**Who needs it and why**
A rental firm hires inspection robots to grid operators by the month. Ours is a self-driving wheeled robot that patrols outdoor substations and films equipment. Crews change often, so it gets knocked and must be easy to repair.

**Volume and money**
- 200 a year
- Unit cost up to €18,000; tooling up to €30,000 in all

**Getting about**
- Under 800 mm wide when it drives straight; under 1,200 mm high
- Turns round inside a 1.2 m circle without rutting gravel
- Up to 110 kg, liftable by hand or sling
- 1.2 m/s; ramps of 30°
- At least 70 mm clear beneath, even over bumps
- All wheels stay down with one on a 30 mm stone
- Three-hour patrol; 48 V system rated at 2,150 W

**Seeing**
- Zoom and thermal cameras, 1.5 kg together, centred at least 800 mm up
- Endless turning; 80° up and down; 30°/s
- Aim holds without power

**Safety and abuse**
- IP54
- 300 N on the emergency stop; 250 N on nose, tail, front guard's outer tips or side of the camera head
- Stops at drops and on frontal contact
- Contact and emergency stops: two channels, ISO 13849 PL d

**Must fit**
- Buyer's navigation scanner: 109 mm diameter, 80 mm high, three M4 threads on an 80 mm circle underneath
- Buyer's dock: four contacts 153, 165, 177 and 189 mm above ground; 55 V, 10 A. It stands 220 mm high and reaches 90 mm under the tail.

**Service**
- Electronics reachable with the camera head in place

**Maker**
A machining and sheet-metal shop with a small plastics bench. It has no aluminium welder and no injection-moulding press.

## Design

**What the slope and the stones ask**

I plan for 90 kg, or 883 N. A 30° ramp pulls back with 441 N. I put the centre of mass about 335 mm up, an estimate. With a 452 mm wheelbase, the lower axle then carries 93% of the load on the ramp: 765 N × 0.93 / 2, or about 355 N a wheel. For shocks I take three times that, about 1.1 kN. If traction follows load, each lower wheel needs 441 × 0.93 / 2 × 0.15 m = 31 N m.

**Turning without digging**

Skid steering saves four motors. Turning on the spot would ask about 0.8 × 883 N × 0.226 m = 160 N m, which is within reach, but every tyre would slide sideways through the gravel. I steer all four wheels instead. With kingpins 240 mm out and 226 mm from the middle, they need 43.3° to roll round the centre; the stops stand at 45°. The farthest point, the front safety edge, sweeps a 1.02 m circle.

Solid 300 × 85 mm tyres cannot puncture.

**Where the wheel motors go**

A gearmotor on each knuckle adds over 3 kg of unsprung mass and sends motor cables across the steering joint. Straight gearmotors inside the body, about 230 mm each, need 460 mm end to end. At the 800 mm width limit, tyres and suspension leave 394 mm.

Right-angle gearboxes solve this: the motors stand upright and drive through telescopic half shafts. A 400 W servo at 30:1 gives 34 N m, 45 N m peak, against the 31 needed; the shafts take 60. At 100 rpm the robot does 1.57 m/s. Full lock at full droop bends the outer joint 49.8° of its 52°.

**Corners that steer and spring**

A rocking axle would keep four wheels down, but pass every knock to the cameras. Two equal wishbones at each corner give 35 mm of bump and 15 mm of droop. The damper lies on their diagonal. Its 15 N/mm spring, shortened by 17 mm, lifts 255 × 130 / 191 = 173 N at the wheel.

Wishbones and knuckles are milled 6061, with polymer bushes. Kingpin blocks and hubs are 42CrMo4. Two 6005 bearings carry each hub. A 284 N sideways slide at the tyre gives 284 × 150 / 12 = 3.6 kN on their 12 mm spacing, inside a static rating of about 6.5 kN. A shock with full side slip would give 10.7 kN and could dent them: they must stand over 12 × 10.7 / 6.5 = 20 mm apart, in a longer knuckle and hub, and then be tested.

Each steering servo gives 27 N m at a 64 mm crank. Through the 52 mm knuckle arm that is 22 N m straight ahead and 14 at the weaker lock. Dragging a locked wheel round its kingpin takes 0.8 × 221 N × 0.0525 m = 9 N m on the level. A lower wheel on the ramp would need 15, so there it must steer while rolling. Brakes hold wheel and heading when power is cut.

**A frame without welds**

A welded tube frame is out, as the shop has no aluminium welder. Two 10 mm side plates are joined by screwed cross plates, a 3 mm floor and a 6 mm base plate. All are laser-cut aluminium, with edge threads cut in jigs. The battery slides in sideways between two bulkheads. Electronics stand on the base plate, and a round rail on each flank takes hands.

The front bumper is folded 5 mm S355. A 250 N push at its tip acts 133 mm outside its post: 33.3 N m / 148 mm³ = 225 MPa at the screw hole, about 240 with the twist. S355 yields at 355 MPa; 5052 sheet of the same thickness would yield at about 190.

Nose and tail lean on two uprights each. A push 123 mm above the base plate gives each 15.4 N m, about 23 MPa at its threaded foot. A printed bearer leads a blow on the stop button into two posts.

**A skin within the tooling budget**

Injection moulds for panels over half a metre long would overrun €30,000. Nose, tail, flanks and deck are therefore thermoformed ABS, routed and painted; the lamp lenses are formed acrylic. Smaller covers are printed in ASA, which stands sunlight and needs no tool. The rims are sand-cast and turned, and both camera housings come from one extrusion.

Flanks, and the folded guards behind them, unscrew from below. That opens the electronics while deck and mast stay on.

**Holding the cameras up and still**

Two 12 × 54 mm aluminium legs carry the head, with its tilt axis at 905 mm. A 250 N sideways push puts 125 N × 129 mm = 16 N m into each leg's end. With the leg's axial load, that is about 14 MPa.

Servos with brakes could aim the head, but a stepper with a worm costs less and holds by itself. The lead angle is 4.1°, so friction above 0.072 locks it. A 2:1 belt and 60-tooth wheel multiply the stepper's 0.26 N m by 120. After worm losses and the fall of torque with speed I count on 6 N m. The cameras, 1.5 kg with their mass 45 mm ahead of the axis, ask 0.66 N m.

Pan turns on two 6908 bearings, tilt on two 6805.

**Leads through turning joints**

A slip ring in the neck passes two supplies, CAN and two Ethernet lines. Tilt is limited to 90° each way, so the camera leads simply wind one and a half turns round the hollow tilt shaft and enter its bore. No motor cable crosses the suspension.

The ratings of motors and electronics add up to 4 × (400 + 100) + 150 = 2,150 W. With their losses, the eight motors draw 45 A, so a 50 A fuse and single 10 mm² wires feed the drives. The shell is open below, so each cased unit is sealed by itself, and the power board has an IP66 box.

**Stopping in time**

Stop button and safety edge each use two channels into a PL d controller. It removes drive torque, opens the contactor and drops the brakes. At 1.57 m/s, with friction 0.6 and 30 ms of reaction, the robot needs 0.26 m; the drop sensors look 309 mm beyond each axle. From 0.3 m/s it needs 9 + 7.6 = 16.6 mm of the edge's 17, too close on guessed friction and reaction, so a lower limit is to be set from braking tests. The robot slows to 0.3 m/s when the scanner sees something near. A navigation scanner cannot answer for that: an outdoor safety scanner must command it and a safety controller watch the wheels' speed, both to PL d, at a place and price still to be found.

**Building it**

Side plates, cross plates and floor come first, then the equipped base plate, battery and corners. Electronics and harness follow, then bridge, mast and deck. The head is built and adjusted on the bench, then bolted to the mast. Wheels, guards and panels go on last.

**Check against the brief**

- Width: met, 672 mm standing and 689 at full bump. At full steering lock it is about 810.
- Height: met, 1,040 mm at the worst tilt.
- Turning circle: met, 1.02 m. Rutting: to be tested.
- Mass: met by the 90 kg estimate; to be weighed. Lifting by hand: rails fitted, to be tested; it takes four people at 22.5 kg each, and room for two at a 364 mm rail is to be worked out. By sling: missed. Slings on the rails would pull 60 mm below the centre of mass and could let it roll over; higher points, and a spreader that keeps the slings clear of mast and head, are to be worked out.
- Speed: met, 1.57 m/s.
- Ramp: torque met for short climbs, 45 N m against 31 plus rolling drag; heat on long ones is to be tested. Grip isn't shown: tan 30° = 0.58 of a guessed 0.6 leaves hardly any for braking, so tread and downhill speed are to be worked out. The robot tips at about 34°, and sooner as its springs give, so it must creep downhill; to be tested.
- Clearance: met, 84 mm at full bump.
- 30 mm stone: met; the four springs share it as 7.5 mm each, inside 15 mm of droop.
- Patrol: met by estimate, to be tested. About 150 W for electronics, 130 W for driving and 48 W for eight brake coils make 328 W. Using 80% of its 1,152 Wh, a 24 Ah battery would last 922 / 328 = 2.8 h. The case takes 78 cells of size 21700 and 18 Wh each, so I fit 30 Ah: 80% of 1,404 Wh lasts 1,123 / 328 = 3.4 h. Over three hours that leaves 46 W for the safety scanner and for errors in these guesses.
- Supply: met, 48 V and 2,150 W.
- Cameras: height met, about 825 mm at full bump, looking straight down; endless pan and 90° tilt met. Payload, 35°/s and unpowered hold: to be tested.
- IP54: to be tested, above all the head's foam seals.
- Pushes: bumper, uprights and mast legs meet them by calculation; the stop button, bonded panels and whole head are to be tested. Side of the head when turned a quarter: missed, as 250 N held there would tip the robot lengthwise: 226 N m against 200. With the head straight it is 226 against 883 × 0.2925 = 258 before spring lean, so that stays open too. To stand the lengthwise push and the ramp, the wheelbase must exceed 2 × 226 / 883 = 0.512 m by a margin for spring lean and an off-centre mass, and the kingpins must stand more than half of it out, as the half shafts allow hardly more than 45° of lock. Springs and braking are to be worked out with it.
- Drop stop: to be tested. Contact and emergency stops, PL d: to be tested, once failure rates and diagnostics of both whole channels are worked out. Contact above 0.3 m/s: missed until the slowing is PL d too. Contact at the tyres and the bumper's tips: missed, as the edge ends about 162 mm out and the bumper at 183; only the scanner watches there. The bumper and its edge must span both tyres; their longer arms are to be worked out for 250 N and the 1.2 m circle.
- Dock: contact heights met at the nominal ride height; spring sag shifts them, so docking is to be tested. Its 220 mm pass under the tail's edge at 246, and its 90 mm reach the strips, 77 mm in. The charge diodes take 60 V and 20 A.
- Scanner: fit met. Its collar covers the lowest 7 mm of the window at the sides, and the mast hides about 50° behind it, which two ultrasonic sensors watch.
- Service access: met; with flank and guard off, each side is open at least 150 mm high above the base plate.
- Cost and tooling: not costed; quotes are to be got against €18,000 and €30,000. Formed panels, printed covers, the shared extrusion and worm drives serve them.

One nuisance remains: at full lock and over 20 mm of bump, the left rear tyre pushes the loose service lead aside. It could chafe through, so it must be clipped clear.

**Open points**

Not yet in the model that follows:

- Holding up its release: wheelbase and kingpins, wider edge, safety scanner and speed watch, sling points and spreader, hub bearing spacing, service lead clip.

design.py (build123d, millimetres) builds the pieces and their assembly, and ends with product, the parts list, where each made piece names the folder of its shop programs. Its other words: bodies: what moves as one, the first standing still; joins: how the copies of a body hold; joints: a tree, each at 0 in the pose drawn; stops: copies that meet at the end of a range; loops: pins that close a linkage; couples: gears, screws, belts and cables; rolls: how it runs on the floor; springs: their two ends; cables: drawn only; order: each copy with the way it comes from, and how far; show: about six seconds of the product at work; along: threaded on before the wire is fixed; yearly: how many are made in a year; spec: the ratings, loads, sizes and flows of such a product; drives: what moves each axis; tools: tool points with their payload. Part 1 of 5:

FILE: design.py
import math
from contextlib import contextmanager
from functools import cache

from build123d import *

# Substation inspection robot. +x is its right, +y its front.

X, Y, Z = Vector(1, 0, 0), Vector(0, 1, 0), Vector(0, 0, 1)
SIDES = (1, -1)
BASE_UP = (Align.CENTER, Align.CENTER, Align.MIN)
PITCH = {2.5: 0.45, 3: 0.5, 4: 0.7, 5: 0.8, 6: 1, 8: 1.25}  # ISO 261 coarse
TAP_DRILL = {2.5: 2.05, 3: 2.5, 4: 3.3, 5: 4.2, 6: 5, 8: 6.8}
CLEAR = {2.5: 2.9, 3: 3.4, 4: 4.5, 5: 5.5, 6: 6.6, 8: 9}  # ISO 273 medium
SUNK = 2.24  # head of an ISO 10642 screw over its thread
LEAD_IN = 0.5
BEARING_FIT = 0.01  # interference of a bearing's seats


def both(half):
    """A closed outline from its right half."""
    return [*half, *[(-a, b) for a, b in reversed(half) if a]]


def grid(us, vs, *w):
    """Points mirrored to both sides of both axes."""
    return [(a, b, *w) for a in sorted({s * u for u in us for s in SIDES}) for b in sorted({s * v for v in vs for s in SIDES})]


def ring(d, count, start, *w):
    return [(d / 2 * math.cos(a), d / 2 * math.sin(a), *w) for a in (math.radians(start + 360 * k / count) for k in range(count))]


# Shell: plan outlines at three heights, right half, from the nose's middle to the tail's
SHELL_WALL = 3
HEM_Z, CREASE_Z, SHOULDER_Z = 240, 410, 510
TUMBLE = 48  # how far the skin tucks in from the crease to the hem
FLANK_X, WAIST_X, NOSE_Y, TAIL_Y = 231, 207, 484, -454
HEM = [(0, NOSE_Y - TUMBLE), (112, 422), (FLANK_X - TUMBLE, 345), (FLANK_X - TUMBLE, 275), (WAIST_X - TUMBLE, 170), (WAIST_X - TUMBLE, -50), (FLANK_X - TUMBLE, -125), (FLANK_X - TUMBLE, -305), (138, -358), (0, TAIL_Y + TUMBLE)]
CREASE = [(0, NOSE_Y), (125, 468), (FLANK_X, 356), (FLANK_X, 275), (WAIST_X, 170), (WAIST_X, -50), (FLANK_X, -125), (FLANK_X, -322), (172, -390), (0, TAIL_Y)]
SHOULDER = [(0, 390), (98, 350), (160, 284.5), (164, 232), (166, 130), (166, -50), (197, -125), (197, -282), (188, -292), (0, -420)]
NOSE_SEAM, TAIL_SEAM, SEAM_GAP = 2, 8, 0.6  # corners of the outlines at which the panels meet
NOSE_EDGE = [(0, 464), (90, 461), (150, 460), (200, 447)]  # upper edges, under the deck
TAIL_EDGE = [(0, 502), (110, 501), (130, 497), (183, 488)]
FLANK_EDGE = [(-322, 486), (-295, 481), (-125, 483), (-50, 491), (110, 480), (170, 474), (280, 456), (335, 447)]
FLANK_SKIRT = [(345, 300), (300, 322), (170, 326), (110, 296), (-130, 296), (-186, 326), (-276, 326), (-326, 291), (-345, 246)]  # wheel arches and sill
NOSE_SKIRT = [(185, 296), (142, 249), (0, 246)]
NOSE_INTAKE = both([(108, 346), (98, 268)])
GRILLE, GRILLE_SLOT, GRILLE_ROWS = both([(116, 354), (106, 260)]), (160, 5), range(280, 340, 11)
BADGE = both([(74, 443), (85, 427), (100, 414)])
LAMP = [(189, 361), (156, 396), (150, 412), (120, 445), (96, 454), (123, 462), (170, 413), (186, 388)]  # in plan
TAIL_LAMP = [(0, 501), (110, 500), (130, 496), (175, 487), (128, 477), (0, 482)]
TAIL_LAMP_WINDOW, LAMP_WINDOW = both([(105, 494), (105, 487)]), [(176, 430), (162, 430), (156, 425), (126, 425), (126, 419), (176, 419)]
LAMP_STRIP, TAIL_STRIP = [(182, 433), (130, 433), (130, 415), (182, 415)], both([(110, 497), (110, 483)])
LENS_T, BOND, TRIM_R = 2, 0.1, 3.5  # BOND: the glue under what is stuck to the skin
INSIDE = SHELL_WALL + 0.05
TAIL_SONAR, SONAR_Y, SONAR_D = (110, 430), -422, 12
TAIL_HOLES = [(0, 346, 6), (0, 307, 6), *[(s * 130, 266, 10) for s in SIDES]]  # x, z, diameter
TAIL_LINE, SCRIBE = both([(128, 413), (112, 420)]), (1.5, 0.4)  # the line above the tail's crease; its width and depth
VENT_Y, VENT_Z, VENT_SLATS, VENT_PITCH, VENT_RAKE = 26, (434, 464), 5, 17, 26
SHELF_Z, BLOCK_H, BLOCK_FOOT, BLOCK_REACH = 384, 26, 7, 28  # the panels hang by bonded blocks under shelves
FLANK_BLOCKS = (-297, -150, 297)  # where a key reaches them from the wheel arches
INSERT_HOLE, CLINCH_HOLE, PANEL_HOLE = 5, 5.4, 5.5  # all for M4; the last leaves room to set the seams
TUCK = (14, 5.5)  # a panel comes out from under the deck's edge by going this far out and down
END_WEB_Y, END_REACH, END_SCREW_X, END_T = {1: 400, -1: 380}, 24, 30, 3

# Deck: sections along it (y, crown, ridge x, ridge z, z at the side), and its outline
DECK_T, DECK_HALF, RIDGE = 3.5, 225, (10, 4)
DECK_ROWS = [(450, 463, 112, 448, 420), (340, 488, 120, 479, 441), (230, 500, 125, 492, 455), (120, 507, 131, 499, 465), (10, 512, 136, 504, 472),
             (-100, 516, 141, 508, 478), (-210, 517, 136, 510, 480), (-320, 515, 124, 509, 478), (-440, 504, 103, 499, 469)]
DECK_PLAN = [(0, 444), (118, 413), (210, 334), (208, 225), (184, 112), (184, -50), (211, -122), (211, -297), (187, -326), (0, -429)]
AERIAL_AT, AERIAL_Z, STOP_AT, STOP_Z = (157, -297), 511, (0, -297), 518
SERVICE_PLUG = (-243, -279, 386)
AERIAL_HOLE, FLAT_SEAL, STOP_TRAVEL, STOP_HOLE = 12.5, 1, 3, 22.3  # IEC 60947-5-1 panel hole of 22.3
TAPE, TAPE_GAP, LIDAR_TAPE_Z = (2, 5), 1.5, 503  # foam round lidar and neck, and the gap that squeezes it

# Plinth and mast
BRIDGE_Z, BRIDGE_T, DECK_POSTS = 486, 8, [(s * 95, -312) for s in SIDES]
LIDAR_Y, LIDAR_D, LIDAR_H = 247, 109, 80
PLINTH_FOOT, PLINTH_TOP, PLINTH_Z, PEDESTAL_Z, PLINTH_SEAM = (88, -150, 349, 484), (68, -112, 300), 523, 504, 138  # half width, rear, front, z
PLINTH_SCREWS, PLINTH_SINK, PEDESTAL_FOOT = [(s * 30, y) for y in (-85, 124, 152) for s in SIDES], 4.5, 488.5
PAN_Y, MAST_TOP, MAST_WALL = -65, 780, 3
MAST_ROWS = [(PLINTH_Z + 0.3, -62, 106, 66), (720, -87, 62, 62), (745, -124, 57, 61), (772, -127, -6, 59), (MAST_TOP, -120, -24, 55)]  # z, rear, front, half width
MAST_ROOM = [(PLINTH_Z - 1, -58.8, 103.2, 63), (721, -84, 58.7, 59), (745, -120.5, 52, 58), (771, -123.8, -12, 56), (MAST_TOP - MAST_WALL, -118, -26, 53)]
MAST_SEAM = [(-46, PLINTH_Z - 10), (PAN_Y, 735), (PAN_Y, MAST_TOP + 10)]
WINDOW, WINDOW_MOUTH, WINDOW_Z = (56, 138), (86, 166), 619
LEG_X, LEG_T, LEG_Y, LEG_TOP = 49, 12, (-36, 18), 756
COVER_SCREWS, COVER_BOSS = (542, 680), 8
LEG_WAY = both([(LEG_X + LEG_T / 2 + 2, LEG_Y[0] - 2), (LEG_X + LEG_T / 2 + 2, LEG_Y[1] + 2)])
UPSTAND = (3, 8)  # round the legs' way, against the rain that runs down inside the covers
NECK_D = 70

# Running gear
TYRE_D, TYRE_W, TRACK, AXLE_Y, HUB_Z = 300, 85, 585, 226, 150
PIVOT_X, KING_X, PIVOT_Z, ARM_DROP, ARM_SPAN = 152, 240, 136, 40, 130  # the wishbones' parallelogram
BUMP, DROOP, LOCK = 35, 15, 45  # the wheel's travel and its steering lock; together they bend the half shaft's outer joint by 49.8 degrees, of its 52
DRIVE_Z, DRIVE_BACK = 167, 64  # gearbox axis; motor axis behind the gearbox's face
SERVO_SIDE, SERVO_PILOT, SERVO_PCD, SERVO_SHAFT = 60, 50, 70, 14  # 60 mm servo flange
STEER_AT, STEER_FLANGE, CRANK, CRANK_ANGLE, CRANK_Z, CRANK_T = (106, 116), 6.5, 64, 4, 260, 20
DRIVE_L, STEER_L, STEER_PLUG = 234, 180, (31, 170)  # the gearmotors' lengths; the steering motor's socket, from its axis and its face

# Frame
FRAME_X, FRAME_Y, FRAME_Z, PLATE_T = 132, 300, (125, 281), 10
INNER_X, END_Y = FRAME_X - PLATE_T, FRAME_Y - PLATE_T / 2 - 2
FLOOR_T, BASE_T, BULKHEAD_Y, BULKHEAD_T = 3, 6, 83, 8
BASE_Z = FRAME_Z[1] + BASE_T
BASE_PLAN = both([(105, 408), (159, 358), (159, -332), (92, -388)])
END_SCREWS_Z, BULKHEAD_SCREWS_Z = (140, 180, 220, 260), (165, 235)
EDGE_SCREWS = grid([FRAME_X - PLATE_T / 2], [55, 275])
FLOOR_SCREWS, END_TOP_SCREWS = grid([FRAME_X - PLATE_T / 2], [105, 175, 275]), grid([85], [END_Y])
BLOCK_SCREW_Y, CRANK_SLOT = 12, ((108, 196), 208)
BATTERY, HATCH, BATTERY_BAY = (252, 150, 128), (152, 132), (50, 100, 40)  # the bay for its plugs lies behind the left door
BATTERY_SOCKETS = [(-104, y, BATTERY[2] - BATTERY_BAY[2]) for y in (-30, 0, 30)]  # load, charge and switch
DOOR, DOOR_T, DOOR_SCREWS = (200, 136), 2, grid([93], [48])
DOOR_Z = FRAME_Z[0] + DOOR[1] / 2
RAIL_X, RAIL_Z, RAIL_D, RAIL_L = 168, 275, 16, 364
RAIL_LUG_Y, RAIL_LUG_X, RAIL_LUG_FOOT = 72, (139.5, 151.5), 258
GUARD_X, GUARD_Y, SHEET_T, GUARD_SCREWS = 155, 314, 2, grid([145], [40, 120, 308])
FAN_HOLES, FAN_Z = grid([20], [20]), 326
UPRIGHT_X, UPRIGHT, UPRIGHT_FEET, UPRIGHT_SCREWS_Z = 40, (22, 378), (5.5, 16.5), (312, 370)  # behind the end brackets: depth and top
FOOT_MID, SHELF_MID = BASE_Z + SHEET_T / 2, SHELF_Z + SHEET_T / 2
GUARD_LINE = [(138, FOOT_MID), (GUARD_X, FOOT_MID), (GUARD_X, SHELF_MID), (220, SHELF_MID)]
END_BRACKET_LINE = [(0, BASE_Z + 5), (0, SHELF_Z + END_T / 2), (END_REACH + 9, SHELF_Z + END_T / 2)]
BRIDGE_POSTS, POST_D = [*grid([32], [60]), (0, 178)], 20
LEG_SCREWS_Y, TOP_SCREWS_Y, TOP_T, NECK_PCD = (-27, -9, 9), (-27, -12, 3), 12, 54
LIDAR_SCREWS = [(x, LIDAR_Y + y) for x, y in ring(80, 3, 90)]
BUMPER_LINE, BUMPER_Z, BUMPER_TIP_Z, BUMPER_T = [(72, 472), (183, 382)], (198, 240), 286, 5
WING_AT, EDGE, EDGE_RUN = 77, (30, 25), 90  # along a slanted leg: where the wing rises; the safety edge's depth and height, and where it ends. Its face leads the nose by 20
BUMPER_POST = (50, 231, 20)  # x, z, diameter
END_FACE = END_Y + PLATE_T / 2
PANEL_PLAN, PANEL_Z, PANEL_WALL = [(121, -END_FACE), (121, -FRAME_Y - 1), (127, -FRAME_Y - 1), (127, -319), (48, -375)], (137, 238), 5
PANEL_SCREWS = [(s * 110, z) for s in SIDES for z in (160, 200)]
STRIP, STRIP_Z, STUD_X = (86, 9.5, 2), (153, 165, 177, 189), 30
FITTING_Z, SOCKET_HOLE, BUTTON_HOLE = 177, 22.3, 16.3

# Bought electrics on the base plate: length, width and height, their places (x, y, turn), and a keyed socket for each lead
CASES = {"Servo drive": ((104, 32, 110), [(x, 0, 90) for x in (-104, -64, 64, 104)], "supply, supply link, bus, bus link, steering, wheel"),
         "Computer": ((190, 96, 58), [(0, 322, 0)], "speaker, network, supply"),
         "Network switch": ((84, 36, 76), [(112, 228, 90)], "spare, second spare, console, radio, computer, supply, controller, zoom, thermal, lidar"),
         "Radio": ((84, 28, 90), [(-112, 228, 90)], "supply, left aerial, right aerial, network"),
         "Converter": ((84, 36, 62), [(112, -228, 90)], "out, in"),
         "Contactor": ((54, 36, 58), [(-112, -228, 90)], "out, coil, in"),
         "Safety controller": ((70, 36, 50), [(-88, -168, 0)], "contactor, button, feed, supply, drives, head motors, edge, bus"),
         "Main fuse": ((50, 20, 22), [(0, -160, 0)], "contactor, battery, converter"),
         "Charge diode": ((50, 20, 18), [(80, -162, 0)], "strips, socket, battery"),
         "Motion controller": ((70, 44, 34), [(0, 0, 90)], "supply, right sonar, rear right, head, network, front right, bus, left sonar, rear left, service, spare, front left")}
EAR, EAR_T, SOCKET_H = 6, 2, 6
POWER_BOARD, POWER_BOARD_AT, POWER_BOARD_HOLES, BOARD_T, BOARD_LIFT = (140, 56), (0, -309), grid([0, 65], [23]), 1.6, 8
BOX, BOX_WALL, BOX_LID, BOX_SCREWS, BOX_EARS = (160, 90, 54), 3, 4, grid([74], [39]), grid([86], [30])  # the power board's enclosure
ENTRY, ENTRY_Z, ENTRY_WAYS = (50, 20), 38, grid([4, 12, 20], [5])  # its cable entry
BATTERY_HOLE, SMALL_HOLE = (0, -65, 26), 10  # cable ways
MAIN_WIRE = 6  # over the insulation of a single core of 10 mm2
STRIPS_HOLE, CHARGE_HOLE, EDGE_HOLE = (-16, -110), (0, -110), (-70, 385)
DROP_AT, DROP_SENSOR, DROP_HOLES, DROP_FOOT = (128, 335, 259), (20, 12, 32), grid([9], [9]), (9, 19)
DROP_RUN = math.sqrt(DROP_AT[2] ** 2 - (TRACK / 2 - DROP_AT[0]) ** 2)  # each looks 45 degrees down at its wheel's track, 309 beyond the axle; from full speed the robot stops in 260
DROP_LINE = [(DROP_FOOT[1] + 7, FRAME_Z[1] - SHEET_T / 2), (DROP_SENSOR[1] / 2 + SHEET_T / 2, FRAME_Z[1] - SHEET_T / 2), (DROP_SENSOR[1] / 2 + SHEET_T / 2, DROP_AT[2] - 14)]

# Corner
ARM = math.hypot(KING_X - PIVOT_X, ARM_DROP)
ARM_T, ARM_LEG, ARM_ROUND, BLOCK_W, BLOCK_T = 20, 8.5, 8, 40, 22
BUSH = (10, 12, 9, 18, 1)  # bore, outside, length, flange, flange thickness
ARM_GAP = BLOCK_W + 2 * BUSH[4] + 0.2
ARM_W, PIVOT_PIN, DAMPER_PIN = ARM_GAP + 2 * ARM_LEG, 60, 90  # one ISO 7379 screw runs through each pivot: its shoulder, plain and with a damper's eye
KING_BUSH, KING_NECK, KING_BLOCK, SHIM = (15, 17, 17, 23, 1), 13, 20, (15, 21, 1)  # KING_NECK: from a wishbone's pin to the knuckle
KING_CLIP = (14.3, 1, 1.1)  # DIN 471 for 15: groove, ring and groove width
KING_GROOVE = KING_NECK + KING_BUSH[2] + SHIM[2]
LOCK_PIN = (10, 30)  # a dowel in the knuckle meets the upper kingpin block at either lock
LOCK_SEAT = LOCK_PIN[0] - 0.02  # reamed under size: the press fit alone holds the dowel up
LOCK_PIN_X = (KING_BLOCK + LOCK_PIN[0]) / 2 / math.cos(math.radians(LOCK))
EAR_Z = (PIVOT_Z - ARM_DROP + KING_NECK - HUB_Z, PIVOT_Z - ARM_DROP + ARM_SPAN - KING_NECK - HUB_Z)  # from the hub's axis
EAR_W, EAR_ROUND, EAR_H, KNUCKLE_X, KNUCKLE_R = 24, 10, KING_BUSH[2] - KING_BUSH[4], (27, 39, 61), 30
JAW = (EAR_Z[0] + EAR_H, EAR_Z[1] - EAR_H)
HUB_BEARING, STEM_L, STEM_D, CROSS_PIN_AT = (25, 47, 12), 30, 28, 22.5  # 6005; the stems of the half shaft's joints
CV_R, CV_BALL, CV_PITCH_R, CV_PILOT, SLEEVE_D = 18, 5, 10, 4, 17  # ball joints of the half shaft
CV_OFFSET, CV_ROOM = 0.6, 1.3  # the tracks' centres to either side of the middle; both races from the balls' circle
HUB_JOURNAL, HUB_SEAT = HUB_BEARING[0] + BEARING_FIT, HUB_BEARING[1] - BEARING_FIT
CLIP = (49.5, 1.75, 1.85)  # DIN 472 for 47: groove, ring and groove width
INNER_JOINT_X, HUB_FACE, HUB_FLANGE, WHEEL_PCD, WHEEL_PILOT = 160, 77, (58, 9), 44, 20
STEER_ARM, STEER_ARM_T, STEER_SCREWS = 52, 8, [(50, s * 22) for s in SIDES]
KEYWAY = (5, SERVO_SHAFT / 2 + 2.3)  # DIN 6885: width, and floor from the axis
BALL_HALF, BALL_FOOT, ROD_END_L, ROD_END_THREAD = 11, 14, 36, 18
DAMPER_EYE, SPRING_AT, SPRING_L, SPRING_D, SPRING_WIRE, SPRING_COILS = 30.4, 40, 90, 30, 4, 11
PIN_PLAY = 0.2
DAMPER_Y = (ARM_W + DAMPER_EYE + PIN_PLAY) / 2
DAMPER_L = math.hypot(KING_X - PIVOT_X, ARM_SPAN + ARM_DROP)
STROKE = [math.sqrt(ARM ** 2 + ARM_SPAN ** 2 + 2 * ARM_SPAN * (ARM_DROP - rise)) - DAMPER_L for rise in (BUMP, -DROOP)]
RIM_R, RIM_SEAT, RIM_LIP, RIM_X, LUG_T, LUG_R, STAR_T, STAR_SCREW_R = 103, 108, 114, (-40, 37.5), 5, 86, 8, 95  # x from the tyre's middle
RING_T, TYRE_GRIP = 3, 2  # the tyre is stretched 2% onto its seat, and holds about 140 N m
TREAD_BLOCKS, TREAD_DEPTH, TREAD_GROOVES = 72, 4, (-19, 0, 19)

# Head: sizes from the pan axis, as it faces forward
PAN_ANGLE, TILT_ANGLE, TILT_Z = -47, 31, 905
HEAD_X, HEAD_Y, HEAD_Z, HOOD_T, HOOD_BEND = 60, 88, (797, 971), 1.5, 3
HEAD_BASE_T, CHEEK_WALL, CHEEK_T, CHEEK_RIM = 8, 5, 12.5, 9
HEAD_FLOOR = HEAD_Z[0] + HEAD_BASE_T
CHEEK_Y, CHEEK_TOP, CHEEK_MID = HEAD_Y - HOOD_T, HEAD_Z[1] - HOOD_T, HEAD_X - CHEEK_T / 2
CHEEK_EDGE = CHEEK_Y - 0.4  # cheeks and base leave the hood room for its bends and for both coats
HOOD_LINE = both([(HEAD_Y - HOOD_T / 2, HEAD_Z[0]), (HEAD_Y - HOOD_T / 2, HEAD_Z[1] - HOOD_T / 2)])
CHEEK_SCREWS_Y, HOOD_TOP_Y, HOOD_LOW_Z = (-62, 0, 62), 74, 820
PAN_BEARING, PAN_SEAL, PAN_HOUSING_D, PAN_HOUSING_PCD = (40, 62, 12), (45, 55, 7), 80, 71  # 6908
TILT_BEARING, TILT_SEAL, WORM_BEARING = (25, 37, 7), (25, 32, 4), (8, 16, 5)  # 6805 and 688
TILT_SEAT, WORM_SEAT = TILT_BEARING[1] + 2 * BEARING_FIT, WORM_BEARING[1] - BEARING_FIT  # the cheeks slide onto the bearings, which are pressed on the shaft first
TILT_JOURNAL, WORM_JOURNAL = TILT_BEARING[0] + BEARING_FIT, WORM_BEARING[0] + BEARING_FIT / 2
SETTING = 1  # oversize of the holes by which the worms' mesh and the belts' tension are set
HOOD_SEAL, HOOD_REBATE, GASKET_T, GASKET_SQUEEZE = 3, 2, 1, 0.2
BASE_SEAL_L, BASE_SEAL_Y, REBATE_RUNOUT = 2 * (HEAD_X - CHEEK_T + HOOD_SEAL), CHEEK_Y - HOOD_REBATE, 6  # the hood's seal along the base, and the radius at its rebate's ends
TILT_WAY, FILL_LAMP_WAY = (-40.5, 10), (85, 6)  # place and size of the cables' holes
JOURNAL, SHAFT_BORE, TILT_END, TILT_LAND, TILT_COLLAR, ARM_SHEET = 30, 16, 22, 24.9, 33, 1.5
SLIP_RING_SIZE, SLIP_RING_BORE, SLIP_RING_FLANGE, SLIP_RING_SCREWS, SLIP_RING_SOCKET, HOSE = (22, 40), 22.25, (38, 2.5), ring(30, 3, 90), 14.5, (8, 12, 72)
WHEEL_KEY, FLANGE_KEY = (8, 7, 20, 4, 3.3), (3, 3, 10, 1.8, 1.4)  # DIN 6885 A: width, height, length, depth in the shaft and in the hub
COIL_R, COIL_TURNS = 19.5, 1.5  # the cameras' leads round the tilt shaft; half a turn of tilt takes the radius from 16.7 to 23.4
MODULE, TEETH, WORM_D, WORM_L, WHEEL_W, WORM_H, WHEEL_HUB, BACKLASH = 1.25, 60, 17.5, 30, 10, 38, 9, 0.03
LEAD_ANGLE = math.asin(MODULE / WORM_D)
WORM_LEAD = math.pi * MODULE / math.cos(LEAD_ANGLE)
WHEEL_D = MODULE * TEETH / math.cos(LEAD_ANGLE)
WORM_Y = -(WHEEL_D + WORM_D) / 2
WORM_SPAN, WORM_BLOCK, WORM_SCREW_Y = 26, (22, 10), 6
WORM_FEET = [(s * (WORM_SPAN + WORM_BLOCK[1] / 2), WORM_Y + t * WORM_SCREW_Y) for s in SIDES for t in SIDES]
NEMA, NEMA_HOLES, NEMA_PILOT, NEMA_L, BELT_CENTRES = 42.3, grid([15.5], [15.5]), 22, 34, 39.5  # NEMA 17
PULLEYS, PULLEY_AT = (20, 40), 37  # GT2 teeth on motor and worm
ENCODER_Z, ENCODER_D, READER_SCREW_Y = WORM_H + WHEEL_W / 2 + WHEEL_HUB, 44, 6
READER_TOP = ENCODER_Z + 6.3
HEAD_BOARD, HEAD_BOARD_AT, HEAD_BOARD_HOLES = (46, 84), (-52, 912), grid([19], [38])
POWER_OUTLETS = ["radio", "lamps", "tail", "fan", "safety", "feed", "controller", "head", "lidar", "computer", "switch", "supply"]
OUTLET_PITCH, OUTLET_Y, PLUG_H = 10.5, 12, 11  # JST VH headers on the power board
INLET_Y, INLET_H = 8, 12.8  # its supply comes in by a Molex Mini-Fit Jr. header, which takes no outlet's plug
HEAD_PLUGS = {"supply": (-16, 25), "cameras": (-16, 9), "tilt motor": (-16, -8), "pan motor": (-16, -24), "tilt encoder": (0, 37), "pan encoder": (0, -37)}  # JST PH headers on the head board
POD_X, POD, POD_R, POD_WALL, POD_PAD, CAP_T = 123, (102, 92, 218), 10, 3, 8, 8
POD_TUBE = POD[2] - 2 * (GASKET_T - GASKET_SQUEEZE)
POD_SCREWS = grid([POD[0] / 2 - 8.5], [POD[1] / 2 - 8.5])
FLANGE_D, FLANGE_PCD, FLANGE_SPIGOT, FLANGE_T = 58, 45, 32, POD_X - POD[0] / 2 - HEAD_X - 1
FLANGE_KEY_X = HEAD_X + 3 + FLANGE_KEY[2] / 2
PANE, APERTURE = (62, 3), 56  # the panes lie flush with the caps
WIPER_AT, WIPER_BLADE, WIPER_PARK, WIPER_SWEEP, WIPER_L = (35, -22), (14, 66), 98, 100, 45
CAMERA_BACK = {"Zoom camera": -20, "Thermal camera": 5}
SLED_Z, SLED_SCREWS, CAMERA_SCREWS = -30, [(s * 20, -38) for s in SIDES], [(s * 15, y) for s in SIDES for y in (25, 70)]
SLED_LINE = [(y - SHEET_T / 2, z - SHEET_T / 2) for y, z in ((13, SLED_Z), (POD[2] / 2, SLED_Z), (POD[2] / 2, SLED_Z - 11.5))]
FILL_LAMP_Y, FILL_LAMP_SCREWS, FILL_LAMP_FLOOR = (38, 112), (50, 66), 5
FILL_LAMP_SLOPE = [(FILL_LAMP_Y[1] - 16, 30), (FILL_LAMP_Y[0], 5)]
FILL_LAMP_SEAT, FILL_LAMP_L, FILL_LAMP_Z = 20.3, 12, 14

# Standard parts: head diameter, head height and key of each thread
CAP = {2.5: (4.5, 2.5, 2), 3: (5.5, 3, 2.5), 4: (7, 4, 3), 5: (8.5, 5, 4), 6: (10, 6, 5), 8: (13, 8, 6)}  # ISO 4762
BUTTON = {3: (5.7, 1.65, 2), 4: (7.6, 2.2, 2.5), 5: (9.5, 2.75, 3), 6: (10.5, 3.3, 4)}  # ISO 7380
SHOULDER_SCREW = {10: (16, 7, 5, 8, 13)}  # ISO 7379: head, height, key, thread, its length
NUTS = {3: (5.5, 2.4), 6: (10, 3), 12: (18, 6), 16: (19, 3), 22: (27, 4)}  # across flats, height
LOCK_NUTS = {3: (5.5, 2.4, 4), 8: (13, 6.8, 9.2)}  # across flats, height of the hexagon, height
WASHERS = {"Washer M3": (3.2, 7, 0.5), "Washer M8": (8.4, 16, 1.6), "Large washer M5": (5.3, 20, 1.5)}


# ---------------------------------------------------------------- features

def pose(at, z=Z, x=None):
    """The place at a point whose own z points along z."""
    return Location(Plane(origin=at, z_dir=z, x_dir=x))


def rod(d, at, along, length, mode=Mode.ADD):
    with Locations(pose(at, along)):
        Cylinder(d / 2, length, align=BASE_UP, mode=mode)


def block(xs, ys, zs, mode=Mode.ADD):
    with Locations((min(xs), min(ys), min(zs))):
        Box(abs(xs[1] - xs[0]), abs(ys[1] - ys[0]), abs(zs[1] - zs[0]), align=Align.MIN, mode=mode)


def prism(plane, outline, start, end, radius=0, mode=Mode.ADD):
    """An outline on a plane, from start to end along its normal."""
    with BuildSketch(plane.offset(start)) as sketch:
        Polygon(*outline, align=None)
        if radius:
            fillet(sketch.vertices(), radius)
    extrude(sketch.sketch, amount=end - start, dir=plane.z_dir, mode=mode)


def turned(profile, mode=Mode.ADD):
    """A (radius, z) outline revolved about z."""
    with BuildSketch(Plane.XZ) as sketch:
        Polygon(*profile, align=None)
    revolve(sketch.sketch, Axis.Z, mode=mode)


def drilled(profile, points, along):
    """A hole of this (radius, depth) outline at each point."""
    cutter = Solid.revolve(Face(Wire.make_polygon([(r, 0, z) for r, z in [(0, 0), *profile, (0, profile[-1][1])][:len(profile) + 1 + bool(profile[-1][0])]])), 360, Axis.Z)
    add([pose(at, along) * cutter for at in points], mode=Mode.SUBTRACT)


def holes(d, depth, points, along=-Z):
    drilled([(d / 2, 0), (d / 2, depth)], points, along)


def tapped(d, depth, points, along=-Z):
    """Blind threads, drilled three pitches deeper."""
    r, floor = TAP_DRILL[d] / 2, depth + 3 * PITCH[d]
    drilled([(d / 2, 0), (d / 2, depth), (r, depth), (r, floor), (0, floor + 0.6 * r)], points, along)


def countersunk(d, depth, points, along=-Z):
    rim, r = round(SUNK * d, 1) / 2 + 0.05, CLEAR[d] / 2
    drilled([(rim, 0), (r, rim - r), (r, depth)], points, along)


def counterbored(d, depth, head_d, head_depth, points, along=-Z):
    drilled([(head_d / 2, 0), (head_d / 2, head_depth), (CLEAR[d] / 2, head_depth), (CLEAR[d] / 2, depth)], points, along)


def led_in(d, length, at, along):
    """A through bore with a lead-in at each end."""
    r = d / 2
    drilled([(r + LEAD_IN, 0), (r, LEAD_IN), (r, length - LEAD_IN), (r + LEAD_IN, length)], [at], along)


def keyseat(key, d, z, toward):
    """In a shaft along z, on its +x or -x side; DIN 6885 tight seat, P9."""
    width, _, length, depth, _ = key
    with BuildSketch(Plane(origin=(toward * (d / 2 - depth), 0, z), x_dir=Z, z_dir=toward * X)) as seat:
        SlotOverall(length, width - 0.02)
    extrude(seat.sketch, amount=depth + 1, mode=Mode.SUBTRACT)


def keyway(key, d, zs):
    block((0, d / 2 + key[4]), (-key[0] / 2, key[0] / 2), zs, Mode.SUBTRACT)


def folded(plane, line, thickness, radius, start, end):
    """Sheet bent along a line through its middle."""
    with BuildSketch(plane.offset(start)) as sketch:
        with BuildLine():
            FilletPolyline(*line, radius=radius + thickness / 2)
        trace(line_width=thickness)
    extrude(sketch.sketch, amount=end - start, dir=plane.z_dir)


# ---------------------------------------------------------------- shell, deck and mast

def facing(half):
    """The outward directions on both sides of each corner of a plan outline, whose first and last stretch are arcs about the middle line."""
    def radial(mid, end):
        centre = (end[0] ** 2 + end[1] ** 2 - mid[1] ** 2) / (2 * (end[1] - mid[1]))
        return Vector(end[0], end[1] - centre).normalized()
    out = [radial(half[0], half[1]), *(Vector(a[1] - b[1], b[0] - a[0]).normalized() for a, b in zip(half[1:-2], half[2:-1])), radial(half[-1], half[-2])]
    return [(Y, Y), *zip(out, out[1:]), (-Y, -Y)]


def plan(half, z):
    left = [(-x, y) for x, y in half]
    with BuildSketch(Plane.XY.offset(z)) as sketch:
        with BuildLine():
            ThreePointArc(left[1], half[0], half[1])
            Polyline(*half[1:-1])
            ThreePointArc(half[-2], half[-1], left[-2])
            Polyline(*left[-2:0:-1])
        make_face()
    return sketch.sketch


def hull_ring(depth, upper, z):
    """The outline at a height of the lower or upper facets, depth under the skin and square to it."""
    far, far_z = (SHOULDER, SHOULDER_Z) if upper else (HEM, HEM_Z)
    leans = [(Vector(b) - Vector(a)) / (far_z - CREASE_Z) for a, b in zip(CREASE, far)]
    half, corners = [Vector(a) + lean * (z - CREASE_Z) for a, lean in zip(CREASE, leans)], []
    for at, lean, (m, n) in zip(half, leans, facing([tuple(p)[:2] for p in half])):
        a, b = (depth * math.hypot(1, lean.dot(out)) for out in (m, n))
        corners.append(tuple(at - m * a - Z.cross(m) * ((b - a * m.dot(n)) / m.cross(n).Z if m.dot(n) < 0.999 else 0))[:2])
    return corners


@cache
def hull(depth=0, beyond=0, ring_at=hull_ring):
    """The faceted body, depth under its skin, and carried on beyond hem and shoulder."""
    with BuildPart() as part:
        if depth:
            for way, start, mode in ((-1, HEM_Z, Mode.ADD), (1, SHOULDER_Z, Mode.INTERSECT)):
                past = CREASE_Z - 4 * way
                levels = [(start + way * beyond,) * 2] * bool(beyond) + [(start, start), (past, past), (past, past - 200 * way)]
                loft([plan(ring_at(depth, way > 0, at), z) for at, z in levels], ruled=True, mode=mode)
        else:
            loft([plan(HEM, HEM_Z), plan(CREASE, CREASE_Z), plan(SHOULDER, SHOULDER_Z)], ruled=True)
    return part.part


def seam(corner, depth, z):
    """Where a corner line of the hull passes a height."""
    return hull_ring(depth, z > CREASE_Z, z)[corner]


def end_outline(corner, edge, skirt):
    """The nose or the tail, seen along the robot."""
    side = [(seam(corner, SHELL_WALL, z)[0] - SEAM_GAP, z) for z in (edge[-1][1], CREASE_Z, skirt[0][1])]
    return both([*edge[:-1], *side, *skirt[1:]])


NOSE_OUTLINE = end_outline(NOSE_SEAM, NOSE_EDGE, NOSE_SKIRT)
TAIL_OUTLINE = end_outline(TAIL_SEAM, TAIL_EDGE, [(0, NOSE_SKIRT[-1][1])] * 2)
FLANK_OUTLINE = [*FLANK_EDGE[1:-1], *[(seam(NOSE_SEAM, SHELL_WALL, z)[1] - SEAM_GAP, z) for z in (FLANK_EDGE[-1][1], CREASE_Z, FLANK_SKIRT[0][1])], *FLANK_SKIRT[1:-1],
                 *[(seam(TAIL_SEAM, SHELL_WALL, z)[1] + SEAM_GAP / 2, z) for z in (FLANK_SKIRT[-1][1], CREASE_Z, FLANK_EDGE[0][1])]]
FRONT_VIEW = Plane(origin=(0, 0, 0), x_dir=X, z_dir=-Y)  # u = x, v = z; offsets run to the rear


def rounded(outline, radius, mode=Mode.ADD):
    with BuildSketch(mode=Mode.PRIVATE) as sketch:
        Polygon(*outline, align=None)
        if radius:
            fillet(sketch.vertices(), radius)
    add(sketch.sketch, mode=mode)


def trim(plane, outline, radius=0, openings=(), opening_radius=2.2, rounds=()):
    """A panel as it is seen along the way that it leaves its tool; rounds are (u, v, diameter)."""
    with BuildSketch(plane) as sketch:
        rounded(outline, radius)
        for opening in openings:
            rounded(opening, opening_radius, Mode.SUBTRACT)
        for u, v, d in rounds:
            with Locations((u, v)):
                Circle(d / 2, mode=Mode.SUBTRACT)
    return sketch.sketch


def skin(outer, inner, sketch, toward):
    """The layer of the hull between two depths, within a trim."""
    add(hull(outer))
    extrude(sketch.translate(toward * (290 if toward.Y else 100 if toward.X else CREASE_Z)), amount=200, dir=toward, mode=Mode.INTERSECT)
    add(hull(inner), mode=Mode.SUBTRACT)


def vent_slots(width, low, high):
    """The raked slots of a side vent between two heights, as (y, z) outlines."""
    lean = lambda z: VENT_RAKE * (z - sum(VENT_Z) / 2) / (VENT_Z[1] - VENT_Z[0])
    middles = [VENT_Y + VENT_PITCH * (k - (VENT_SLATS - 1) / 2) for k in range(VENT_SLATS)]
    return [[(y + lean(z) + s * width / 2, z) for z, s in ((low, -1), (low, 1), (high, 1), (high, -1))] for y in middles]


def nose_trim():
    return trim(FRONT_VIEW, NOSE_OUTLINE, TRIM_R, [LAMP_WINDOW, [(-x, z) for x, z in LAMP_WINDOW]]) - trim(FRONT_VIEW, NOSE_INTAKE, TRIM_R)


def tail_trim():
    return trim(FRONT_VIEW, TAIL_OUTLINE, TRIM_R, [TAIL_LAMP_WINDOW], rounds=[*TAIL_HOLES, *[(s * TAIL_SONAR[0], TAIL_SONAR[1], SONAR_D) for s in SIDES]])


def flank_trim():
    return trim(Plane.YZ, FLANK_OUTLINE, TRIM_R, vent_slots(7.5, VENT_Z[0] + 2, VENT_Z[1] - 2))


@cache
def make_nose():
    with BuildPart() as part:
        skin(0, SHELL_WALL, nose_trim(), Y)
    return part.part


@cache
def make_tail():
    with BuildPart() as part:
        skin(0, SHELL_WALL, tail_trim(), -Y)
        with BuildPart(mode=Mode.SUBTRACT):
            with BuildSketch(FRONT_VIEW.offset(400)) as line:
                with BuildLine():
                    FilletPolyline(*TAIL_LINE, radius=20)
                trace(line_width=SCRIBE[0])
            extrude(line.sketch, amount=60, dir=-Y)
            add(hull(SCRIBE[1]), mode=Mode.SUBTRACT)
    return part.part


@cache
def make_right_flank():
    with BuildPart() as part:
        skin(0, SHELL_WALL, flank_trim(), X)
    return part.part


@cache
def make_left_flank():
    with BuildPart() as part:
        skin(0, SHELL_WALL, flank_trim(), -X)
    return part.part


def lens_trim(view, outline):
    """With round inside corners for the router."""
    wide = offset(trim(view, outline), 1.2 + TRIM_R, kind=Kind.INTERSECTION, mode=Mode.PRIVATE)
    return offset(wide, -TRIM_R, mode=Mode.PRIVATE)


def lamp_trim(side):
    return lens_trim(Plane.XY, [(side * x, y) for x, y in LAMP][::side])


def tail_lamp_trim():
    return lens_trim(FRONT_VIEW, both(TAIL_LAMP))


def lens(sketch, toward):
    """Formed to the skin, and bonded on it."""
    skin(-BOND - LENS_T, -BOND, sketch, toward)


@cache
def make_right_lens():
    with BuildPart() as part:
        lens(lamp_trim(1), Z)
    return part.part


@cache
def make_left_lens():
    with BuildPart() as part:
        lens(lamp_trim(-1), Z)
    return part.part


@cache
def make_tail_lens():
    with BuildPart() as part:
        lens(tail_lamp_trim(), -Y)
    return part.part


@cache
def make_badge():
    with BuildPart() as part:
        skin(-BOND - LENS_T, -BOND, trim(FRONT_VIEW, BADGE), Y)
    return part.part


@cache
def make_grille():
    with BuildPart() as part:
        skin(INSIDE, INSIDE + LENS_T, trim(FRONT_VIEW, GRILLE), Y)
        with BuildSketch(FRONT_VIEW):
            with Locations([(0, z) for z in GRILLE_ROWS]):
                SlotOverall(*GRILLE_SLOT)
        extrude(amount=-600, mode=Mode.SUBTRACT)
    return part.part


@cache
def deck_body(drop=0):
    """All that lies under the deck's top, lowered by drop."""
    sections = []
    for y, crown, ridge_x, ridge_z, side_z in DECK_ROWS:
        foot = (ridge_x + RIDGE[0], ridge_z - RIDGE[1])
        wing = [foot, ((foot[0] + DECK_HALF) / 2, (foot[1] + side_z) / 2 + 3), (DECK_HALF, side_z)]
        with BuildSketch(Plane(origin=(0, y, -drop), x_dir=X, z_dir=-Y)) as section:
            with BuildLine():
                ThreePointArc((-ridge_x, ridge_z), (0, crown), (ridge_x, ridge_z))
                for s in SIDES:
                    Line((s * ridge_x, ridge_z), (s * foot[0], foot[1]))
                    ThreePointArc(*[(s * x, z) for x, z in wing])
                Polyline((DECK_HALF, side_z), (DECK_HALF, 400 + drop), (-DECK_HALF, 400 + drop), (-DECK_HALF, side_z))
            make_face()
        sections.append(section.sketch)
    with BuildPart() as part:
        loft(sections)
    return part.part


@cache
def deck_form(drop=0):
    """The deck's body with the level seats of the aerials and the stop button."""
    with BuildPart() as part:
        add(deck_body(drop))
        for (x, y), top, r in [((s * AERIAL_AT[0], AERIAL_AT[1]), AERIAL_Z, 15) for s in SIDES] + [(STOP_AT, STOP_Z, 27)]:
            with Locations((x, y, top - drop - 25)):
                Cone(r + 25 - 0.4 * drop, r - 0.4 * drop, 25, align=BASE_UP)
    return part.part


def deck_trim():
    rounds = [(0, LIDAR_Y, LIDAR_D + 2 * TAPE_GAP), (*STOP_AT, STOP_HOLE), *[(*p, 6) for p in PLINTH_SCREWS], *[(s * AERIAL_AT[0], AERIAL_AT[1], AERIAL_HOLE) for s in SIDES]]
    with BuildSketch() as sketch:
        add(plan(DECK_PLAN, 0))
        fillet(sketch.vertices(), 8)
        add(trim(Plane.XY, both([(300, -500), (300, 500)]), 0, [LEG_WAY], 3.5, rounds), mode=Mode.INTERSECT)
    return sketch.sketch


@cache
def make_deck():
    with BuildPart() as part:
        add(deck_form())
        extrude(deck_trim(), amount=600, dir=Z, mode=Mode.INTERSECT)
        add(deck_form(DECK_T), mode=Mode.SUBTRACT)
    return part.part


def waist(side):
    """The flat facet that carries a vent: x along the robot, y up the slope."""
    rise = Vector(side * (SHOULDER[5][0] - WAIST_X), 0, SHOULDER_Z - CREASE_Z)
    return Plane(origin=(side * WAIST_X, 0, CREASE_Z), x_dir=Y, z_dir=Y.cross(rise))


@cache
def make_vent():
    stretch = 1 / waist(1).y_dir.Z
    flat = lambda outline: [(y, (z - CREASE_Z) * stretch) for y, z in outline]
    first, *_, last = vent_slots(30, VENT_Z[0] - 2, VENT_Z[1] + 2)
    with BuildPart() as part:
        extrude(trim(Plane.XY, flat([first[0], last[1], last[2], first[3]]), 1.5, [flat(slot) for slot in vent_slots(6, VENT_Z[0] + 1, VENT_Z[1] - 1)], 1), amount=LENS_T, dir=Z)
    return part.part


def lamp_strip(outline, toward):
    """Self-adhesive, behind a window."""
    skin(INSIDE, INSIDE + 1.5, trim(FRONT_VIEW, outline), toward)


@cache
def make_right_lamp():
    with BuildPart() as part:
        lamp_strip(LAMP_STRIP, Y)
    return part.part


@cache
def make_left_lamp():
    with BuildPart() as part:
        lamp_strip([(-x, z) for x, z in LAMP_STRIP], Y)
    return part.part


@cache
def make_tail_lamp():
    with BuildPart() as part:
        lamp_strip(TAIL_STRIP, -Y)
    return part.part


@cache
def make_flank_block():
    """Bonded inside a flank; its origin is the top of the bonded face."""
    with BuildPart() as part:
        lean = BLOCK_H * TUMBLE / (CREASE_Z - HEM_Z)
        prism(Plane.XZ, [(0, 0), (-BLOCK_REACH - 7, 0), (-BLOCK_REACH - 7, -BLOCK_FOOT), (7 - BLOCK_REACH, -BLOCK_FOOT), (-lean - 6, -BLOCK_H), (-lean, -BLOCK_H)], -12, 12)
        holes(PANEL_HOLE, BLOCK_FOOT, [(-BLOCK_REACH, 0, 0)])
    return part.part


def end_block(way, screw_y):
    foot, low = SHELF_Z - BLOCK_FOOT, SHELF_Z - BLOCK_H
    prism(Plane.YZ, [(way * y, z) for y, z in [(screw_y - 7, SHELF_Z), (500, SHELF_Z), (500, low), (screw_y + 24, low), (screw_y + 8, foot), (screw_y - 7, foot)]], -42, 42)
    add(hull(INSIDE), mode=Mode.INTERSECT)
    holes(PANEL_HOLE, BLOCK_FOOT, [(s * END_SCREW_X, way * screw_y, SHELF_Z) for s in SIDES])


@cache
def make_nose_block():
    with BuildPart() as part:
        end_block(1, END_WEB_Y[1] + END_REACH)
    return part.part


@cache
def make_tail_block():
    with BuildPart() as part:
        end_block(-1, END_WEB_Y[-1] + END_REACH)
    return part.part


def racetrack(half, rear, front, z):
    with BuildSketch(Plane.XY.offset(z)) as sketch:
        with BuildLine():
            ThreePointArc((-half, front - half), (0, front), (half, front - half))
            Polyline((half, front - half), (half, rear + 40), (half - 30, rear), (30 - half, rear), (-half, rear + 40), (-half, front - half))
        make_face()
    return sketch.sketch


def plinth(rear, front):
    """A length of the bevelled base that mast and lidar stand in."""
    loft([racetrack(*PLINTH_FOOT), racetrack(*PLINTH_TOP, PLINTH_Z)], ruled=True)
    prism(Plane.YZ, [(rear, 480), (front, 480), (front, PLINTH_Z + 1), (rear, PLINTH_Z + 1)], -100, 100, mode=Mode.INTERSECT)
    add(deck_body(), mode=Mode.SUBTRACT)


@cache
def make_mast_plinth():
    with BuildPart() as part:
        plinth(-200, PLINTH_SEAM)
        prism(Plane.XY, [(x + math.copysign(UPSTAND[0], x), y + math.copysign(UPSTAND[0], y)) for x, y in LEG_WAY], PLINTH_Z, PLINTH_Z + UPSTAND[1], 4 + UPSTAND[0])
        prism(Plane.XY, LEG_WAY, 480, PLINTH_Z + UPSTAND[1], 4, Mode.SUBTRACT)
        counterbored(4, 50, 8, PLINTH_SINK, [(*p, PLINTH_Z) for p in PLINTH_SCREWS if p[1] < PLINTH_SEAM])
    return part.part


@cache
def make_lidar_pedestal():
    with BuildPart() as part:
        plinth(PLINTH_SEAM + 0.5, 400)
        prism(Plane.YZ, [(165, PLINTH_Z), (350, PEDESTAL_Z), (350, 540), (165, 540)], -100, 100, mode=Mode.SUBTRACT)
        block((-100, 100), (300, 400), (480, PEDESTAL_FOOT), Mode.SUBTRACT)
        holes(LIDAR_D + 2 * TAPE_GAP, 60, [(0, LIDAR_Y, 530)])
        counterbored(4, 50, 8, PLINTH_SINK, [(*p, PLINTH_Z) for p in PLINTH_SCREWS if p[1] > PLINTH_SEAM])
    return part.part


def bearer(rear, front):
    block((-75, 75), (rear, front), (BRIDGE_Z, 530))
    add(deck_body(DECK_T + BOND), mode=Mode.INTERSECT)
    holes(5, 50, [(*p, 530) for p in PLINTH_SCREWS if rear < p[1] < front])


@cache
def make_front_bearer():
    with BuildPart() as part:
        bearer(114, 162)
    return part.part


@cache
def make_rear_bearer():
    with BuildPart() as part:
        bearer(-100, -72)
    return part.part

@cache
def make_stop_bearer():
    """Takes a blow on the stop button from the deck to two posts."""
    foot = BRIDGE_Z - BRIDGE_T
    with BuildPart() as part:
        prism(Plane.XY, both([(110, STOP_AT[1] - 31), (110, STOP_AT[1] + 29)]), foot, 530, 8)
        add(deck_body(DECK_T + BOND), mode=Mode.INTERSECT)
        holes(36, 60, [(*STOP_AT, 530)])
        counterbored(8, 530 - foot, 15, 530 - BRIDGE_Z, [(*p, 530) for p in DECK_POSTS])
    return part.part


def mast_loft(rows, radius):
    sections = []
    for z, rear, front, half in rows:
        with BuildSketch(Plane.XY.offset(z)) as section:
            with Locations((0, (rear + front) / 2)):
                RectangleRounded(2 * half, front - rear, radius)
        sections.append(section.sketch)
    return loft(sections, ruled=True, mode=Mode.PRIVATE)


def mast_window(wall):
    """The opening through the arch, flared at both faces."""
    sections = []
    for y, rake, (w, h), r in ((-80, -7, WINDOW_MOUTH, 16), (-58, -7, WINDOW, 8), (62, -12.5, WINDOW, 8), (90, -12.5, WINDOW_MOUTH, 16)):
        with BuildSketch(Plane(origin=(0, y, WINDOW_Z), x_dir=X, z_dir=Y).rotated((-rake, 0, 0))) as section:
            RectangleRounded(w + 2 * wall, h + 2 * wall, r + wall)
        sections.append(section.sketch)
    return loft(sections, ruled=True, mode=Mode.PRIVATE)


def mast_cover(way):
    """The front (1) or rear (-1) half of the arch's skin."""
    outside, face = mast_loft(MAST_ROWS, 12), LEG_Y[way > 0]
    add(outside)
    add(mast_loft(MAST_ROOM, 12 - MAST_WALL) - mast_window(MAST_WALL), mode=Mode.SUBTRACT)
    spots = [(s * LEG_X, face, z) for s in SIDES for z in COVER_SCREWS]
    for x, y, z in spots:
        add(outside & (Location((x + math.copysign(4, x), y + way * 50, z)) * Box(22, 100, 15, mode=Mode.PRIVATE)))
    add(mast_window(0), mode=Mode.SUBTRACT)
    prism(Plane.YZ, [*[(y + way * 0.2, z) for y, z in MAST_SEAM], (way * 200, MAST_TOP + 10), (way * 200, PLINTH_Z - 10)], -80, 80, mode=Mode.INTERSECT)
    if way < 0:  # these bosses reach past the seam to the legs
        for x, y, z in spots:
            block((x - 7, x + 7), (y, PAN_Y + 2), (z - 7.5, z + 7.5))
    drilled([(CLEAR[4] / 2, 0), (CLEAR[4] / 2, COVER_BOSS), (4.2, COVER_BOSS), (4.2, 100)], spots, way * Y)
    holes(NECK_D + 2 * TAPE_GAP, 12, [(0, PAN_Y, MAST_TOP)])


@cache
def make_mast_front_cover():
    with BuildPart() as part:
        mast_cover(1)
    return part.part


@cache
def make_mast_rear_cover():
    with BuildPart() as part:
        mast_cover(-1)
    return part.part


# ---------------------------------------------------------------- frame

def case_screws(name):
    (length, _, _), places, _ = CASES[name]
    return [(x + s * (length / 2 + EAR) * (not turn), y + s * (length / 2 + EAR) * bool(turn)) for x, y, turn in places for s in SIDES]


def case_sockets(name):
    """Their places on top of a cased unit, in one row or two."""
    (length, width, _), _, labels = CASES[name]
    labels = labels.split(", ")
    rows = 1 if length / len(labels) > 16 else 2
    count = len(labels) // rows
    return {label: (length * ((k % count + 0.5) / count - 0.5), width * ((k // count + 0.5) / rows - 0.5)) for k, label in enumerate(labels)}


def drop_place(sx, sy):
    """Of a drop sensor's bracket: x lies toward its foot, on the inboard side, and y along the beam or against it."""
    x, y, _ = DROP_AT
    return pose((sx * x, sy * y, 0), Z, (-sx * DROP_RUN, sy * (TRACK / 2 - x), 0))


def drop_points(sx, sy, *points):
    """Points (toward the foot, along the beam, z) by a drop sensor."""
    return [(drop_place(sx, sy) * Pos(u, -sx * sy * v, z)).position for u, v, z in points]


BOX_FEET = [(POWER_BOARD_AT[0] + x, POWER_BOARD_AT[1] + y) for x, y in BOX_EARS]
UPRIGHT_SCREWS = [(s * UPRIGHT_X, side * (y - END_T / 2 - back)) for side, y in END_WEB_Y.items() for s in SIDES for back in UPRIGHT_FEET]
SMALL_HOLES = [STRIPS_HOLE, CHARGE_HOLE, EDGE_HOLE, *[tuple(drop_points(*signs, (0, -22, 0))[0])[:2] for signs in grid([1], [1])]]


@cache
def make_side_plate():
    """Stands in the YZ plane, its outer face at x = 0."""
    (near, far), sill = CRANK_SLOT
    with BuildPart() as part:
        block((-PLATE_T, 0), (-FRAME_Y, FRAME_Y), FRAME_Z)
        prism(Plane.YZ, both([(HATCH[0] / 2, FRAME_Z[0] - 9), (HATCH[0] / 2, FRAME_Z[0] + HATCH[1])]), -PLATE_T, 0, 2, Mode.SUBTRACT)
        for s in SIDES:
            prism(Plane.YZ, [(s * near, sill), (s * far, sill), (s * far, 300), (s * near, 300)], -PLATE_T, 0, 6, Mode.SUBTRACT)
            holes(SERVO_PILOT + 0.3, PLATE_T, [(0, s * AXLE_Y, DRIVE_Z)], -X)
            holes(CLEAR[5], PLATE_T, [(0, s * AXLE_Y + u, DRIVE_Z + v) for u, v in ring(SERVO_PCD, 4, 45)], -X)
            countersunk(6, PLATE_T, [(-PLATE_T, s * AXLE_Y + t * BLOCK_SCREW_Y, z) for t in SIDES for z in (PIVOT_Z, PIVOT_Z + ARM_SPAN)], X)
            countersunk(4, PLATE_T, [(0, s * END_Y, z) for z in END_SCREWS_Z], -X)
            countersunk(4, PLATE_T, [(0, s * BULKHEAD_Y, z) for z in BULKHEAD_SCREWS_Z], -X)
        holes(4, PLATE_T, [(0, y, DOOR_Z + z) for y, z in DOOR_SCREWS], -X)
        tapped(5, 11.5, [(-PLATE_T / 2, y, FRAME_Z[1]) for x, y in EDGE_SCREWS if x > 0])
        tapped(5, 9, [(-PLATE_T / 2, y, FRAME_Z[0]) for x, y in FLOOR_SCREWS if x > 0], Z)
    return part.part


@cache
def make_front_plate():
    with BuildPart() as part:
        block((-INNER_X, INNER_X), (-PLATE_T / 2, PLATE_T / 2), FRAME_Z)
        for s in SIDES:
            tapped(4, 12, [(s * INNER_X, 0, z) for z in END_SCREWS_Z], -s * X)
        tapped(5, 11.5, [(x, 0, FRAME_Z[1]) for x, y in END_TOP_SCREWS if y > 0])
        holes(CLEAR[6], PLATE_T, [(s * BUMPER_POST[0], PLATE_T / 2, BUMPER_POST[1]) for s in SIDES], -Y)
    return part.part


@cache
def make_rear_plate():
    with BuildPart() as part:
        block((-INNER_X, INNER_X), (-PLATE_T / 2, PLATE_T / 2), FRAME_Z)
        for s in SIDES:
            tapped(4, 12, [(s * INNER_X, 0, z) for z in END_SCREWS_Z], -s * X)
        tapped(5, 11.5, [(x, 0, FRAME_Z[1]) for x, y in END_TOP_SCREWS if y > 0])
        holes(CLEAR[4], PLATE_T, [(x, PLATE_T / 2, z) for x, z in PANEL_SCREWS], -Y)
        prism(FRONT_VIEW, both([(85, 152), (85, 222)]), -PLATE_T, PLATE_T, 10, Mode.SUBTRACT)
    return part.part


@cache
def make_bulkhead():
    with BuildPart() as part:
        block((-INNER_X, INNER_X), (-BULKHEAD_T / 2, BULKHEAD_T / 2), FRAME_Z)
        prism(FRONT_VIEW, both([(98, 150), (98, 260)]), -PLATE_T, PLATE_T, 15, Mode.SUBTRACT)
        for s in SIDES:
            tapped(4, 12, [(s * INNER_X, 0, z) for z in BULKHEAD_SCREWS_Z], -s * X)
    return part.part


@cache
def make_floor_plate():
    with BuildPart() as part:
        prism(Plane.XY, both([(FRAME_X + 1, -FRAME_Y), (FRAME_X + 1, FRAME_Y)]), 0, FLOOR_T, 3)
        holes(CLEAR[5], FLOOR_T, [(*p, FLOOR_T) for p in FLOOR_SCREWS])
        holes(6, FLOOR_T, [(0, s * 200, FLOOR_T) for s in SIDES])  # drains
    return part.part


@cache
def make_base_plate():
    with BuildPart() as part:
        prism(Plane.XY, BASE_PLAN, -BASE_T, 0, 8)
        for s in SIDES:  # one slot for both motors of an axle: either slides inward off its shaft and drops out through the floor
            prism(Plane.XY, both([(INNER_X - DRIVE_BACK + 32, s * AXLE_Y + v) for v in (-32, 32)]), -BASE_T, 0, 3, Mode.SUBTRACT)
        for x, y in grid(*zip(STEER_AT)):
            holes(SERVO_PILOT + 0.3, BASE_T, [(x, y, 0)])
            holes(5, BASE_T, [(x + u, y + v, 0) for u, v in ring(SERVO_PCD, 4, 45)])
        holes(BATTERY_HOLE[2], BASE_T, [(*BATTERY_HOLE[:2], 0)])
        holes(SMALL_HOLE, BASE_T, [(*p, 0) for p in SMALL_HOLES])
        countersunk(5, BASE_T, [(*p, 0) for p in EDGE_SCREWS + END_TOP_SCREWS + grid(RAIL_LUG_X, [RAIL_LUG_Y])])
        for d, points in ((8, BRIDGE_POSTS + DECK_POSTS), (5, UPRIGHT_SCREWS), (4, GUARD_SCREWS)):
            holes(CLEAR[d], BASE_T, [(*p, 0) for p in points])
        holes(4, BASE_T, [(*p, 0) for p in BOX_FEET + [p for name in CASES for p in case_screws(name)]])
        holes(4, BASE_T, [p for signs in grid([1], [1]) for p in drop_points(*signs, *[(DROP_FOOT[1], s * DROP_FOOT[0], 0) for s in SIDES])])
    return part.part


@cache
def make_battery_door():
    with BuildPart() as part:
        prism(Plane.XY, both([(DOOR[0] / 2, -DOOR[1] / 2), (DOOR[0] / 2, DOOR[1] / 2)]), 0, DOOR_T, 5)
        holes(CLEAR[4], DOOR_T, [(*p, DOOR_T) for p in DOOR_SCREWS])
    return part.part


@cache
def make_battery_pad():
    with BuildPart() as part:
        prism(Plane.XY, both([(60, -45), (60, 45)]), 0, 8, 5)
    return part.part


@cache
def make_rail():
    with BuildPart() as part:
        Cylinder(RAIL_D / 2, RAIL_L)
    return part.part


@cache
def make_rail_lug():
    """Hangs under the base plate."""
    top = FRAME_Z[1]
    with BuildPart() as part:
        prism(FRONT_VIEW, [(135, top), (RAIL_X - 7, top), (RAIL_X - 7, BASE_Z + 2), (RAIL_X + 16, BASE_Z + 2), (RAIL_X + 16, RAIL_LUG_FOOT), (135, RAIL_LUG_FOOT + 6)], -PLATE_T / 2, PLATE_T / 2, 1.5)
        holes(RAIL_D + 0.3, PLATE_T, [(RAIL_X, PLATE_T / 2, RAIL_Z)], -Y)
        tapped(5, 11.5, [(x, 0, top) for x in RAIL_LUG_X])
        holes(4, RAIL_Z - RAIL_LUG_FOOT, [(RAIL_X, 0, RAIL_LUG_FOOT)], Z)
    return part.part


def shelf_x(crease_x):
    """Where the inside of a flank passes the shelf."""
    return crease_x - TUMBLE * (CREASE_Z - SHELF_Z) / (CREASE_Z - HEM_Z) - INSIDE * math.hypot(1, TUMBLE / (CREASE_Z - HEM_Z))


def splash_guard(side):
    """Drawn on the right; the left one is turned into place, so its shelf runs the other way."""
    edge = [(shelf_x(x) - 4, side * max(-GUARD_Y, min(GUARD_Y, y))) for x, y in CREASE[NOSE_SEAM:TAIL_SEAM]]
    folded(FRONT_VIEW, GUARD_LINE, SHEET_T, SHEET_T, -GUARD_Y, GUARD_Y)
    prism(Plane.XY, [(100, side * GUARD_Y), *edge, (100, -side * GUARD_Y)], BASE_Z, SHELF_Z + SHEET_T, mode=Mode.INTERSECT)
    holes(CLINCH_HOLE, SHEET_T, [(x, y, BASE_Z + SHEET_T) for x, y in GUARD_SCREWS if x > 0])
    holes(CLINCH_HOLE, SHEET_T, [(shelf_x(FLANK_X) - BLOCK_REACH, side * y, SHELF_Z) for y in FLANK_BLOCKS], Z)


@cache
def make_right_splash_guard():
    with BuildPart() as part:
        splash_guard(1)
    return part.part


@cache
def make_left_splash_guard():
    with BuildPart() as part:
        splash_guard(-1)
    return part.part
